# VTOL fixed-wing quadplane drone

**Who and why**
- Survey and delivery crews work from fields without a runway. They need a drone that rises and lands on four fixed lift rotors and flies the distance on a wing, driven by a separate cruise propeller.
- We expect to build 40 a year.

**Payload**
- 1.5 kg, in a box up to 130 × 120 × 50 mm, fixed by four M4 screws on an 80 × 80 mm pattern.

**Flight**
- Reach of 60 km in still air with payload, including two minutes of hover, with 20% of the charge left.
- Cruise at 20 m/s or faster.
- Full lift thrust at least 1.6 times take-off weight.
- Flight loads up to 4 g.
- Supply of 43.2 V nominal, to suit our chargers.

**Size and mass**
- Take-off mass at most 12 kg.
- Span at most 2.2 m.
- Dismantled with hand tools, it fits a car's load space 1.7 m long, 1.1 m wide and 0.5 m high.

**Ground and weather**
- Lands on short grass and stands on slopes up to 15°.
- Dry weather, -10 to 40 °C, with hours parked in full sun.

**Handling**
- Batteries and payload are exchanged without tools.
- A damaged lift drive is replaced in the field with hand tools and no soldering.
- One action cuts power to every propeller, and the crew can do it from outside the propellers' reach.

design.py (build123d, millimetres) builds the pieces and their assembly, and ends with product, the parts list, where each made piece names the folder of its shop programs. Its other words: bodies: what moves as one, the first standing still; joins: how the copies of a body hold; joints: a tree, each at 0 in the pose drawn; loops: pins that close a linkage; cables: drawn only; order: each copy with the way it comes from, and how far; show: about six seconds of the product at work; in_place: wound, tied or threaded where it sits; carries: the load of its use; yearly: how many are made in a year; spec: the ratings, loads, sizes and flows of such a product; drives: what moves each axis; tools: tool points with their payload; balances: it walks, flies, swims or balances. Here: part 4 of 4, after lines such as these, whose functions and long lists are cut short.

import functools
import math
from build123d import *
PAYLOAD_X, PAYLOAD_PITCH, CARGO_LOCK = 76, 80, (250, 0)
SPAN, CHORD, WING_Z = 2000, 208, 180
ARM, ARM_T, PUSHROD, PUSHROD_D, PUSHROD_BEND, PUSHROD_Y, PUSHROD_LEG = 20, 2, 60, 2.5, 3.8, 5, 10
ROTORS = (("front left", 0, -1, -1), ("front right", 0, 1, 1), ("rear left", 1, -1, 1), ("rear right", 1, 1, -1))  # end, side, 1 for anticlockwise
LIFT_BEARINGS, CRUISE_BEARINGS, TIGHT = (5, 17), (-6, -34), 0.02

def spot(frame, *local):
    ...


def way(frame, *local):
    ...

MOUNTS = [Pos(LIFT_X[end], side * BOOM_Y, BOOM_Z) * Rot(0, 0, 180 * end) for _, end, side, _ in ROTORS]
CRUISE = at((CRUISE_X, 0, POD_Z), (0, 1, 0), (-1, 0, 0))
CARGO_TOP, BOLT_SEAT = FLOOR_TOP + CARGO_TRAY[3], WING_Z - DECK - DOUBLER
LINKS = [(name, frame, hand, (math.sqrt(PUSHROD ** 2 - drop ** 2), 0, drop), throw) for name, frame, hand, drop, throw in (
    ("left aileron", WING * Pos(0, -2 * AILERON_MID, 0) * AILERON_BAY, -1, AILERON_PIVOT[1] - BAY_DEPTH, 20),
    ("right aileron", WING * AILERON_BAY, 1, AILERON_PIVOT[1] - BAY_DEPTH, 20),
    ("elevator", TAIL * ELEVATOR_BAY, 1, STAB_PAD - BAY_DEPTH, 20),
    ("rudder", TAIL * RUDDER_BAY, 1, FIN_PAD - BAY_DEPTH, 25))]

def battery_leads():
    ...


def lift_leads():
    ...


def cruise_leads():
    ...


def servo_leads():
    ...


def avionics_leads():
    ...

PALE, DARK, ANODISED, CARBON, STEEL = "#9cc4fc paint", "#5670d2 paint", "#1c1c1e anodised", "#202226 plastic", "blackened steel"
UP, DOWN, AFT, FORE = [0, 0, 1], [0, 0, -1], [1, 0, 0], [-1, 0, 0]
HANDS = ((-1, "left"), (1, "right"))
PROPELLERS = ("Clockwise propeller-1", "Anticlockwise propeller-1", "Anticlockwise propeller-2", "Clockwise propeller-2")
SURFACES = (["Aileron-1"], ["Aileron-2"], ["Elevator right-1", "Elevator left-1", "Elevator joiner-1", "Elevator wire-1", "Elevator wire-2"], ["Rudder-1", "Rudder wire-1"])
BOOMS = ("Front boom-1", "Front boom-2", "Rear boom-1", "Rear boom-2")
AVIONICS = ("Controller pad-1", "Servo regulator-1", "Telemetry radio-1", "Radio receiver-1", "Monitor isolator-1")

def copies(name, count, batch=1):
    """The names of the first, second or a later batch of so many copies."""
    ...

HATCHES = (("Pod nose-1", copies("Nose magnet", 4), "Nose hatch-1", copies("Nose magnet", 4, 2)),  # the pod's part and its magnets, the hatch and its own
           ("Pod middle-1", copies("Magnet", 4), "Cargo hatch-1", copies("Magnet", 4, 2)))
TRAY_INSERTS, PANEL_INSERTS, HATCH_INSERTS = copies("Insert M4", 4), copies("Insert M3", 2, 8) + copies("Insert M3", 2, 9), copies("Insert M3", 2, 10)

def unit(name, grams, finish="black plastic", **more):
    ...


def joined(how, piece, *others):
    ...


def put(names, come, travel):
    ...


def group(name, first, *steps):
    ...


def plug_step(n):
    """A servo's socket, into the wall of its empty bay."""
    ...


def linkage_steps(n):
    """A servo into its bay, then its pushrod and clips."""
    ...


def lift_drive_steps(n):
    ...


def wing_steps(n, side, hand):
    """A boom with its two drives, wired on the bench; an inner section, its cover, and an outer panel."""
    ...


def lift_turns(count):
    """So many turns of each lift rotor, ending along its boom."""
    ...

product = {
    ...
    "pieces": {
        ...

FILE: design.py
        "Thumb screw": unit("knurled thumb screw M4 x 12", 8, "stainless steel", threads=[{"male": True, "d": 4, "pitch": 0.7, "from": [0, 0, 0], "to": [0, 0, -12]}]),
        "Pushrod clip": unit("push-on retaining clip 2.5", 0.1, "stainless steel"), "Washer M5": {"bought": "ISO7089 M5"},
        **{name: {"bought": size, "finish": STEEL} for name, size in (
            ("Ear screw", "ISO7380 M2.5x4"), ("Board screw", "ISO7380 M3x5"), ("Screw M3x6", "ISO7380 M3x6"), ("Screw M3x8", "ISO7380 M3x8"), ("Plate screw", "ISO7380 M2.5x6"), ("Hanger screw", "ISO7380 M4x10"),
            ("Sleeve screw", "ISO7380 M4x8"), ("Countersunk screw", "ISO10642 M3x8"), ("Wing bolt", "ISO4762 M5x16"), ("Servo screw", "TAPPING 2.2x9.5"))},
        "Cruise propeller screw": {"bought": "ISO7380 M4x12", "finish": "stainless steel"}, "Hatch screw": {"bought": "ISO7380 M3x6", "finish": "stainless steel"},
    },
    "bodies": {
        "airframe": ["Pod middle-1"],
        **{f"{name} rotor": [f"Lift bell-{n}", f"Lift magnets-{n}", f"Lift clip-{n}", *copies("Lift bearing inner", 2, n), PROPELLERS[n - 1], *copies("Countersunk screw", 4, n)] for n, (name, *_) in enumerate(ROTORS, 1)},
        "cruise rotor": ["Cruise bell-1", "Cruise magnets-1", "Cruise clip-1", *copies("Cruise bearing inner", 2), "Propeller adapter-1", "Cruise propeller-1", "Propeller washer-1", "Cruise propeller screw-1"],
        **{name: [*SURFACES[n - 1], f"Horn-{n}"] for n, (name, *_) in enumerate(LINKS, 1)},
        **{f"{name} servo": [f"Servo arm-{n}"] for n, (name, *_) in enumerate(LINKS, 1)},
        **{f"{name} pushrod": [f"Pushrod-{n}", *copies("Pushrod clip", 2, n)] for n, (name, *_) in enumerate(LINKS, 1)},
    },
    # Every screw in metal goes in with medium threadlocker, the wing bolts and panel screws with the reusable kind.
    "joins": [
        *joined("glue", "Pod middle-1", "Pod nose-1", "Pod tail-1", "Bulkhead-1", "Rangefinder-1", "Skid-1", "Skid-2", *copies("Seat doubler", 2)),
        *joined("glue", "Pod nose-1", "Front bulkhead-1", "Skid-1", "Skid-2", *copies("Seat doubler", 2)),
        *joined("glue", "Pod tail-1", "Satellite receiver-1", *copies("Tail rod", 2)),
        *[join for pod, lower, hatch, upper in HATCHES for join in joined("glue", pod, *lower) + joined("glue", hatch, *upper) + [[a, b, "magnet"] for a, b in zip(upper, lower)]],
        *[join for bulkhead in ("Front bulkhead-1", "Bulkhead-1") for join in joined("glue", bulkhead, "Cargo floor-1", *copies("Seat doubler", 2))],
        *joined("glue", "Battery tray-1", *copies("Battery stop", 2)), *[[f"Bolt cage-{k + 1}", f"Seat doubler-{k % 2 + 1}", "glue"] for k in range(4)],
        # The tee nut bites with prongs, the knurled inserts are melted in, and the arming plug holds by its sprung contacts
        *joined("press", "Loading deck-1", "Tee nut-1"), *joined("press", "Cargo tray-1", *TRAY_INSERTS), *joined("press", "Tail hatch-1", *HATCH_INSERTS),
        *joined("press", "Pod nose-1", *copies("Insert M3", 4), *copies("Insert M3", 4, 3), *PANEL_INSERTS), *joined("press", "Pod middle-1", *copies("Insert M3", 4, 2)),
        *joined("press", "Arming socket-1", "Arming plug-1"),
        # These units, the satellite receiver, the rangefinder and the booms' sockets stick on double-sided tape, and peel off to be changed
        *joined("glue", "Avionics tray-1", *AVIONICS), *joined("glue", "Controller pad-1", "Flight controller-1"), *joined("glue", "Pitot cover-1", "Airspeed sensor-1", "Pitot tube-1"),
        # Each of the plugs is a socket with its plug, and only the socket is soldered or glued
        *joined("solder", "Power board-1", "Battery inlet-1", "Cruise outlet-1", "Controller outlet-1", *copies("Power outlet", 5)),
        *[[f"Servo plug-{n}", bay, "glue"] for n, bay in enumerate(("Wing outer left-1", "Wing outer right-1", "Stabiliser right-1", "Fin-1"), 1)],
        *[join for strap in copies("Battery strap", 2) for join in joined("tie", strap, "Battery tray-1", *copies("Battery", 2))],  # they close by hook and loop
        # Inside the bought motors the shafts are a close push fit in their bearings, kept by the clips
        *joined("press", "Cruise stator-1", *copies("Cruise bearing outer", 2)), *joined("press", "Cruise bell-1", *copies("Cruise bearing inner", 2)), *joined("glue", "Motor cage-1", "Lead sleeve-1", "Lead cover-1"),
        *[join for n in range(1, 5) for join in (
            *joined("press", f"Lift stator-{n}", *copies("Lift bearing outer", 2, n)), *joined("press", f"Lift bell-{n}", *copies("Lift bearing inner", 2, n)),
            *joined("press", f"Motor mount-{n}", f"Cable bush-{n}"), *joined("glue", f"Motor mount-{n}", BOOMS[n - 1], f"Socket liner-{n}"),
            *joined("glue", SURFACES[n - 1][0], f"Horn-{n}"), *joined("clamp", f"Pushrod-{n}", *copies("Pushrod clip", 2, n)))],
        # The hinge wires hold by one drop of glue on the hook, which is cut to draw them.
        *joined("glue", "Centre spar-1", "Wing middle-1", *copies("Wing saddle", 2), *copies("Spar socket", 2), *copies("Boom hanger", 2)), *joined("glue", "Wing middle-1", *copies("Wing saddle", 2)),
        *[join for n, (_, hand) in enumerate(HANDS, 1) for join in (
            *joined("glue", f"Wing inner {hand}-1", "Wing middle-1", "Centre spar-1", f"Wing socket-{n}", f"Boom hanger-{n}"),
            *joined("press", f"Wing inner {hand}-1", f"Insert M4-{4 + n}"), *joined("press", f"Wing outer {hand}-1", f"Insert M3-{12 + n}"),
            *joined("glue", f"Plug cover-{n}", *copies("Boom plug", 2, n), *copies("Signal plug", 2, n)), *joined("glue", f"Boom sleeve-{n}", f"Slot edging-{n}", f"Front boom-{n}", f"Rear boom-{n}"),
            *joined("glue", f"Wing outer {hand}-1", f"Outer spar-{n}", *copies("Outer rod", 2, n), f"Wing plug-{n}", f"Aileron wire-{n}"), *joined("glue", f"Outer spar-{n}", f"Spar tip-{n}"),
            *joined("glue", f"Wing tip {hand}-1", f"Wing outer {hand}-1", f"Outer spar-{n}", *copies("Outer rod", 2, n)),
            *joined("glue", f"Stabiliser {hand}-1", "Tail block-1", "Stabiliser spar-1", "Stabiliser rod-1"), *joined("glue", f"Elevator {hand}-1", "Elevator joiner-1", f"Elevator wire-{n}"))],
        *joined("glue", "Tail block-1", *copies("Tail rod", 2), "Stabiliser spar-1", "Stabiliser rod-1", "Fin spar-1", "Fin peg-1"),
        *joined("glue", "Fin-1", "Tail block-1", "Fin spar-1", "Fin peg-1"), *joined("glue", "Elevator right-1", "Elevator left-1"), *joined("glue", "Rudder-1", "Rudder wire-1"),
    ],
    "joints": [
        *[{"name": f"{name} rotor", "type": "hinge", "on": "airframe", "moves": f"{name} rotor", "at": spot(place, 0, 0, LIFT_BEARINGS[1]), "axis": UP} for place, (name, *_) in zip(MOUNTS, ROTORS)],
        {"name": "cruise rotor", "type": "hinge", "on": "airframe", "moves": "cruise rotor", "at": spot(CRUISE, 0, 0, -12), "axis": FORE},
        *[joint for name, frame, _, hinge, throw in LINKS for joint in (
            {"name": name, "type": "hinge", "on": "airframe", "moves": name, "at": spot(frame, *hinge), "axis": way(frame, 0, 1, 0), "range": [-throw, throw]},
            {"name": f"{name} servo", "type": "hinge", "on": "airframe", "moves": f"{name} servo", "at": spot(frame, 0, 0, 0), "axis": way(frame, 0, 1, 0)},
            {"name": f"{name} pushrod", "type": "hinge", "on": f"{name} servo", "moves": f"{name} pushrod", "at": spot(frame, 0, 0, -ARM), "axis": way(frame, 0, 1, 0)})],
    ],
    "loops": [{"between": [f"{name} pushrod", name], "at": spot(frame, hinge[0], 0, hinge[2] - ARM), "axis": way(frame, 0, 1, 0)} for name, frame, _, hinge, _ in LINKS],
    "drives": [
        *[{"joint": f"{name} rotor", "by": [f"Lift stator-{n}", f"Lift bell-{n}"], "rated": 0.9, "peak": 1.4, "speed": 36000, "brake": False} for n, (name, *_) in enumerate(ROTORS, 1)],
        {"joint": "cruise rotor", "by": ["Cruise stator-1", "Cruise bell-1"], "rated": 0.9, "peak": 1.2, "speed": 54000, "brake": False},
        *[{"joint": name, "by": [f"Servo-{n}", f"Servo arm-{n}"], "rated": 0.25, "peak": 0.7, "speed": 430, "brake": False} for n, (name, *_) in enumerate(LINKS, 1)],
    ],
    "tools": [{"on": "Cargo tray-1", "at": [PAYLOAD_X, 0, CARGO_TOP], "payload_kg": 1.5}],  # up to 130 x 120 x 50, screwed to the tray's four inserts
    "balances": True,
    "carries": [{"on": ["Cargo tray-1"], "newtons": 59}],  # the payload at 4 g
    # Rails
    #   43.2 V (50.4 full): two packs in series, 125 A main fuse, arming plug, inlet and shunts on the power board, which has 880 uF and a surge clamp on the bus; 8 AWG and QS8 plugs.
    #     32 A in hover, 59 A in transition, 11 A in cruise; the flight controller holds the sum under 110 A. Pulling the arming plug cuts every drive and both low rails.
    #     Each pack's monitor reports its cells and its thermistor to the flight controller, which lands the aircraft; nothing cuts a pack off in the air.
    #     The port pack's minus stands up to 25.2 V above the flight controller's ground, so its monitor reports through an isolator, which the monitor feeds on one side and the flight controller on the other.
    #   Lift motors, 8 A in hover and 24 A peak each: a 30 A fuse and an XT30 outlet, 16 AWG to a second XT30 in the wing, and through sleeve and boom to the 60 A controller in each mount;
    #     three phases and the index lead go up through the deck. A boom comes off with its wiring: three screws, and four plugs under the cover beside it.
    #   Cruise motor, 23 A rated and 31 A peak: a 40 A fuse and the XT60 outlet, 14 AWG to the 60 A controller in the pod's side; three phases and the index lead out through the nose.
    #   7.4 V 8 A: a 3 A fuse and the fifth XT30 to the servo regulator. Each servo, 2 A at stall, has its own header there; only their signals come from the flight controller.
    #     Two leads run through the wing and its blind-mate plugs, one through each tail rod (their contacts are pushed into the housings after threading), each to a socket in the servo's bay.
    #   5 V 3 A: a 1 A fuse and the converter on the power board; a six-core lead takes it, with the voltage and current signals, to the flight controller,
    #     which feeds receiver, telemetry, satellite receiver, rangefinder and, through the starboard wing plug, the airspeed sensor by one lead each.
    #   Five white signal pairs run from the flight controller to the speed controllers, which brake and park the blades. There are no friction brakes.
    #   The leads are soldered to the speed controllers and plugged everywhere else; the smallest plugs and the cable ties aren't drawn
    "cables": [*battery_leads(), *lift_leads(), *cruise_leads(), *servo_leads(), *avionics_leads()],
    # The five motors are bought whole; their groups show how they are built
    "order": [
        {"put": ["Pod nose-1"]}, put(copies("Insert M3", 4) + HATCHES[0][1], UP, 160), put(copies("Insert M3", 4, 3), AFT, 350), put(PANEL_INSERTS, [0, 1, 0], 12),
        group("cruise motor", ["Cruise stator-1", "Cruise winding-1"], put(["Cruise bearing outer-1", "Cruise bearing inner-1"], FORE, 12), put(["Cruise bearing outer-2", "Cruise bearing inner-2"], AFT, 12),
              group("cruise bell", "Cruise bell-1", put("Cruise magnets-1", FORE, 45)), put("@cruise bell", AFT, 50), put("Cruise clip-1", [0, -1, 0], 30)),
        group("cruise drive", "Motor cage-1", put("@cruise motor", AFT, 60), put(copies("Countersunk screw", 4, 5), FORE, 15), put("Lead sleeve-1", UP, 30), put("Lead cover-1", AFT, 30)),
        put("@cruise drive", AFT, 380), put(copies("Screw M3x8", 4, 3), AFT, 350),
        group("power board", "Power board-1", put(["Battery inlet-1", "Cruise outlet-1", "Controller outlet-1", *copies("Power outlet", 5)], UP, 15)),
        group("battery tray", "Battery tray-1", put(copies("Battery stop", 2) + copies("Spacer", 4), UP, 15), put(copies("Screw M3x6", 4, 5), DOWN, 15), put("@power board", UP, 15), put(copies("Board screw", 4), UP, 30),
              put("Main fuse-1", UP, 15), put(copies("Screw M3x8", 2, 8), DOWN, 15), {"put": copies("Battery strap", 2), "in_place": "threaded"}),  # the straps stay in the tray, and open over the packs
        {"put": ["@battery tray"], "path": [[0, 0, 16], [310, 0, 0]]}, put(copies("Screw M3x8", 4), UP, 160),
        put(["Cruise controller-1", "Arming socket-1"], [0, 1, 0], 30), put(copies("Screw M3x6", 4, 6), [0, 1, 0], 15),
        group("cargo box", "Front bulkhead-1", put("Cargo floor-1", AFT, 15), put(copies("Seat doubler", 2), AFT, 15), put("Bulkhead-1", AFT, 15),
              put(copies("Washer M5", 4), DOWN, 10), put(copies("Wing bolt", 4), DOWN, 25), put(copies("Bolt cage", 4), DOWN, 25)), put("@cargo box", AFT, 90),
        group("avionics", "Avionics tray-1", put(list(AVIONICS), UP, 20), put("Flight controller-1", UP, 20)),
        group("pod middle", "Pod middle-1", put(copies("Insert M3", 4, 2) + HATCHES[1][1], UP, 140), {"put": ["Rangefinder-1"], "path": [[0, 0, 30], [-140, 0, 0]]},
              {"put": ["@avionics"], "path": [[0, 0, 25], [220, 0, 0]]}, put(copies("Deck pillar", 4), UP, 140)),
        put("@pod middle", AFT, 100), put(copies("Skid", 2), DOWN, 15),
        group("deck", "Loading deck-1", put("Tee nut-1", DOWN, 10)), {"put": ["@deck"], "path": [[0, 0, 2], [310, 0, 0]]}, put(copies("Screw M3x8", 4, 2), UP, 120),
        group("cargo tray", "Cargo tray-1", put(TRAY_INSERTS, UP, 12)), {"put": ["@cargo tray"], "path": [[10, 0, 0], [0, 0, 3], [450, 0, 0]]}, put("Thumb screw-1", UP, 120),
        group("pod tail", "Pod tail-1", put("Satellite receiver-1", UP, 60)), put("@pod tail", AFT, 20),
        group("elevator", "Elevator right-1", put("Elevator joiner-1", [0, -1, 0], 45), put("Elevator left-1", [0, -1, 0], 45)),
        group("tail", "Tail block-1", put(copies("Tail rod", 2), FORE, 55), put(["Stabiliser spar-1", "Stabiliser rod-1"], [0, 1, 0], 390), put("Stabiliser left-1", [0, -1, 0], 330), put("Stabiliser right-1", [0, 1, 0], 330),
              put("@elevator", AFT, 30), put("Elevator wire-1", [0, -1, 0], 330), put("Elevator wire-2", [0, 1, 0], 330), put(["Fin spar-1", "Fin peg-1"], UP, 50), put("Fin-1", UP, 250),
              put("Rudder-1", AFT, 70), put("Rudder wire-1", UP, 240), plug_step(3), plug_step(4), *linkage_steps(3), *linkage_steps(4)),
        put("@tail", AFT, 185),
        *[step for n in range(1, 5) for step in lift_drive_steps(n)],
        group("probe", "Pitot cover-1", put("Pitot tube-1", DOWN, 15), put("Airspeed sensor-1", UP, 15)),
        *[step for n, (side, hand) in enumerate(HANDS, 1) for step in wing_steps(n, side, hand)],
        group("centre wing", "Centre spar-1", *[put([f"Wing saddle-{n}", f"Spar socket-{n}"], [0, side, 0], 420) for n, (side, _) in enumerate(HANDS, 1)], put(copies("Boom hanger", 2), UP, 30),
              put("Wing middle-1", UP, 30), put("@inner left", UP, 30), put("@inner right", UP, 30), put("@boom left", DOWN, 15), put("@boom right", DOWN, 15),
              put(copies("Hanger screw", 4) + copies("Sleeve screw", 2), DOWN, 35), put("@plugs left", DOWN, 25), put("@plugs right", DOWN, 25), put(copies("Servo screw", 4, 3), DOWN, 20)),
        put("@centre wing", UP, 50),  # the saddles drop into the seat, and the captive bolts are run up into them
        put("@panel left", [0, -1, 0], 150), put("@panel right", [0, 1, 0], 150), put(copies("Screw M3x8", 2, 7), DOWN, 20),
        put("Battery-1", UP, 160), put("Battery-2", UP, 160),
        *[step for _, _, hatch, magnets in HATCHES for step in (group(hatch[:-2].lower(), hatch, put(magnets, DOWN, 10)), put(f"@{hatch[:-2].lower()}", UP, 60))],
        group("tail hatch", "Tail hatch-1", put(HATCH_INSERTS, DOWN, 10)), put("@tail hatch", UP, 60), put(copies("Hatch screw", 2), DOWN, 80),
        put(list(PROPELLERS), UP, 30), put(copies("Countersunk screw", 16), UP, 20),
        put("Propeller adapter-1", FORE, 15), put("Cruise propeller-1", FORE, 20), put("Propeller washer-1", FORE, 10), put("Cruise propeller screw-1", FORE, 20), put("Arming plug-1", [0, 1, 0], 25),
    ],
    # Hover; transition, with all five propellers running; cruise, with the lift blades parked along the booms.
    "show": [
        {"move": lift_turns(3), "seconds": 1.8, "steady": True},
        {"move": {**lift_turns(5), "cruise rotor": 720}, "seconds": 1.2, "steady": True},
        {"move": {"cruise rotor": 1260, "left aileron": 20, "right aileron": -20, "elevator": -20, "rudder": 25}, "seconds": 0.9, "steady": True},
        {"move": {"cruise rotor": 1980, "left aileron": -20, "right aileron": 20, "elevator": 20, "rudder": -25}, "seconds": 1.2, "steady": True},
        {"move": {"cruise rotor": 2520, "left aileron": 0, "right aileron": 0, "elevator": 0, "rudder": 0}, "seconds": 0.9, "steady": True},
    ],
    "spec": {"size": [None, SPAN, None], "grams": 9100, "volts": 43.2},  # the mass is an estimate: with batteries, without payload
}
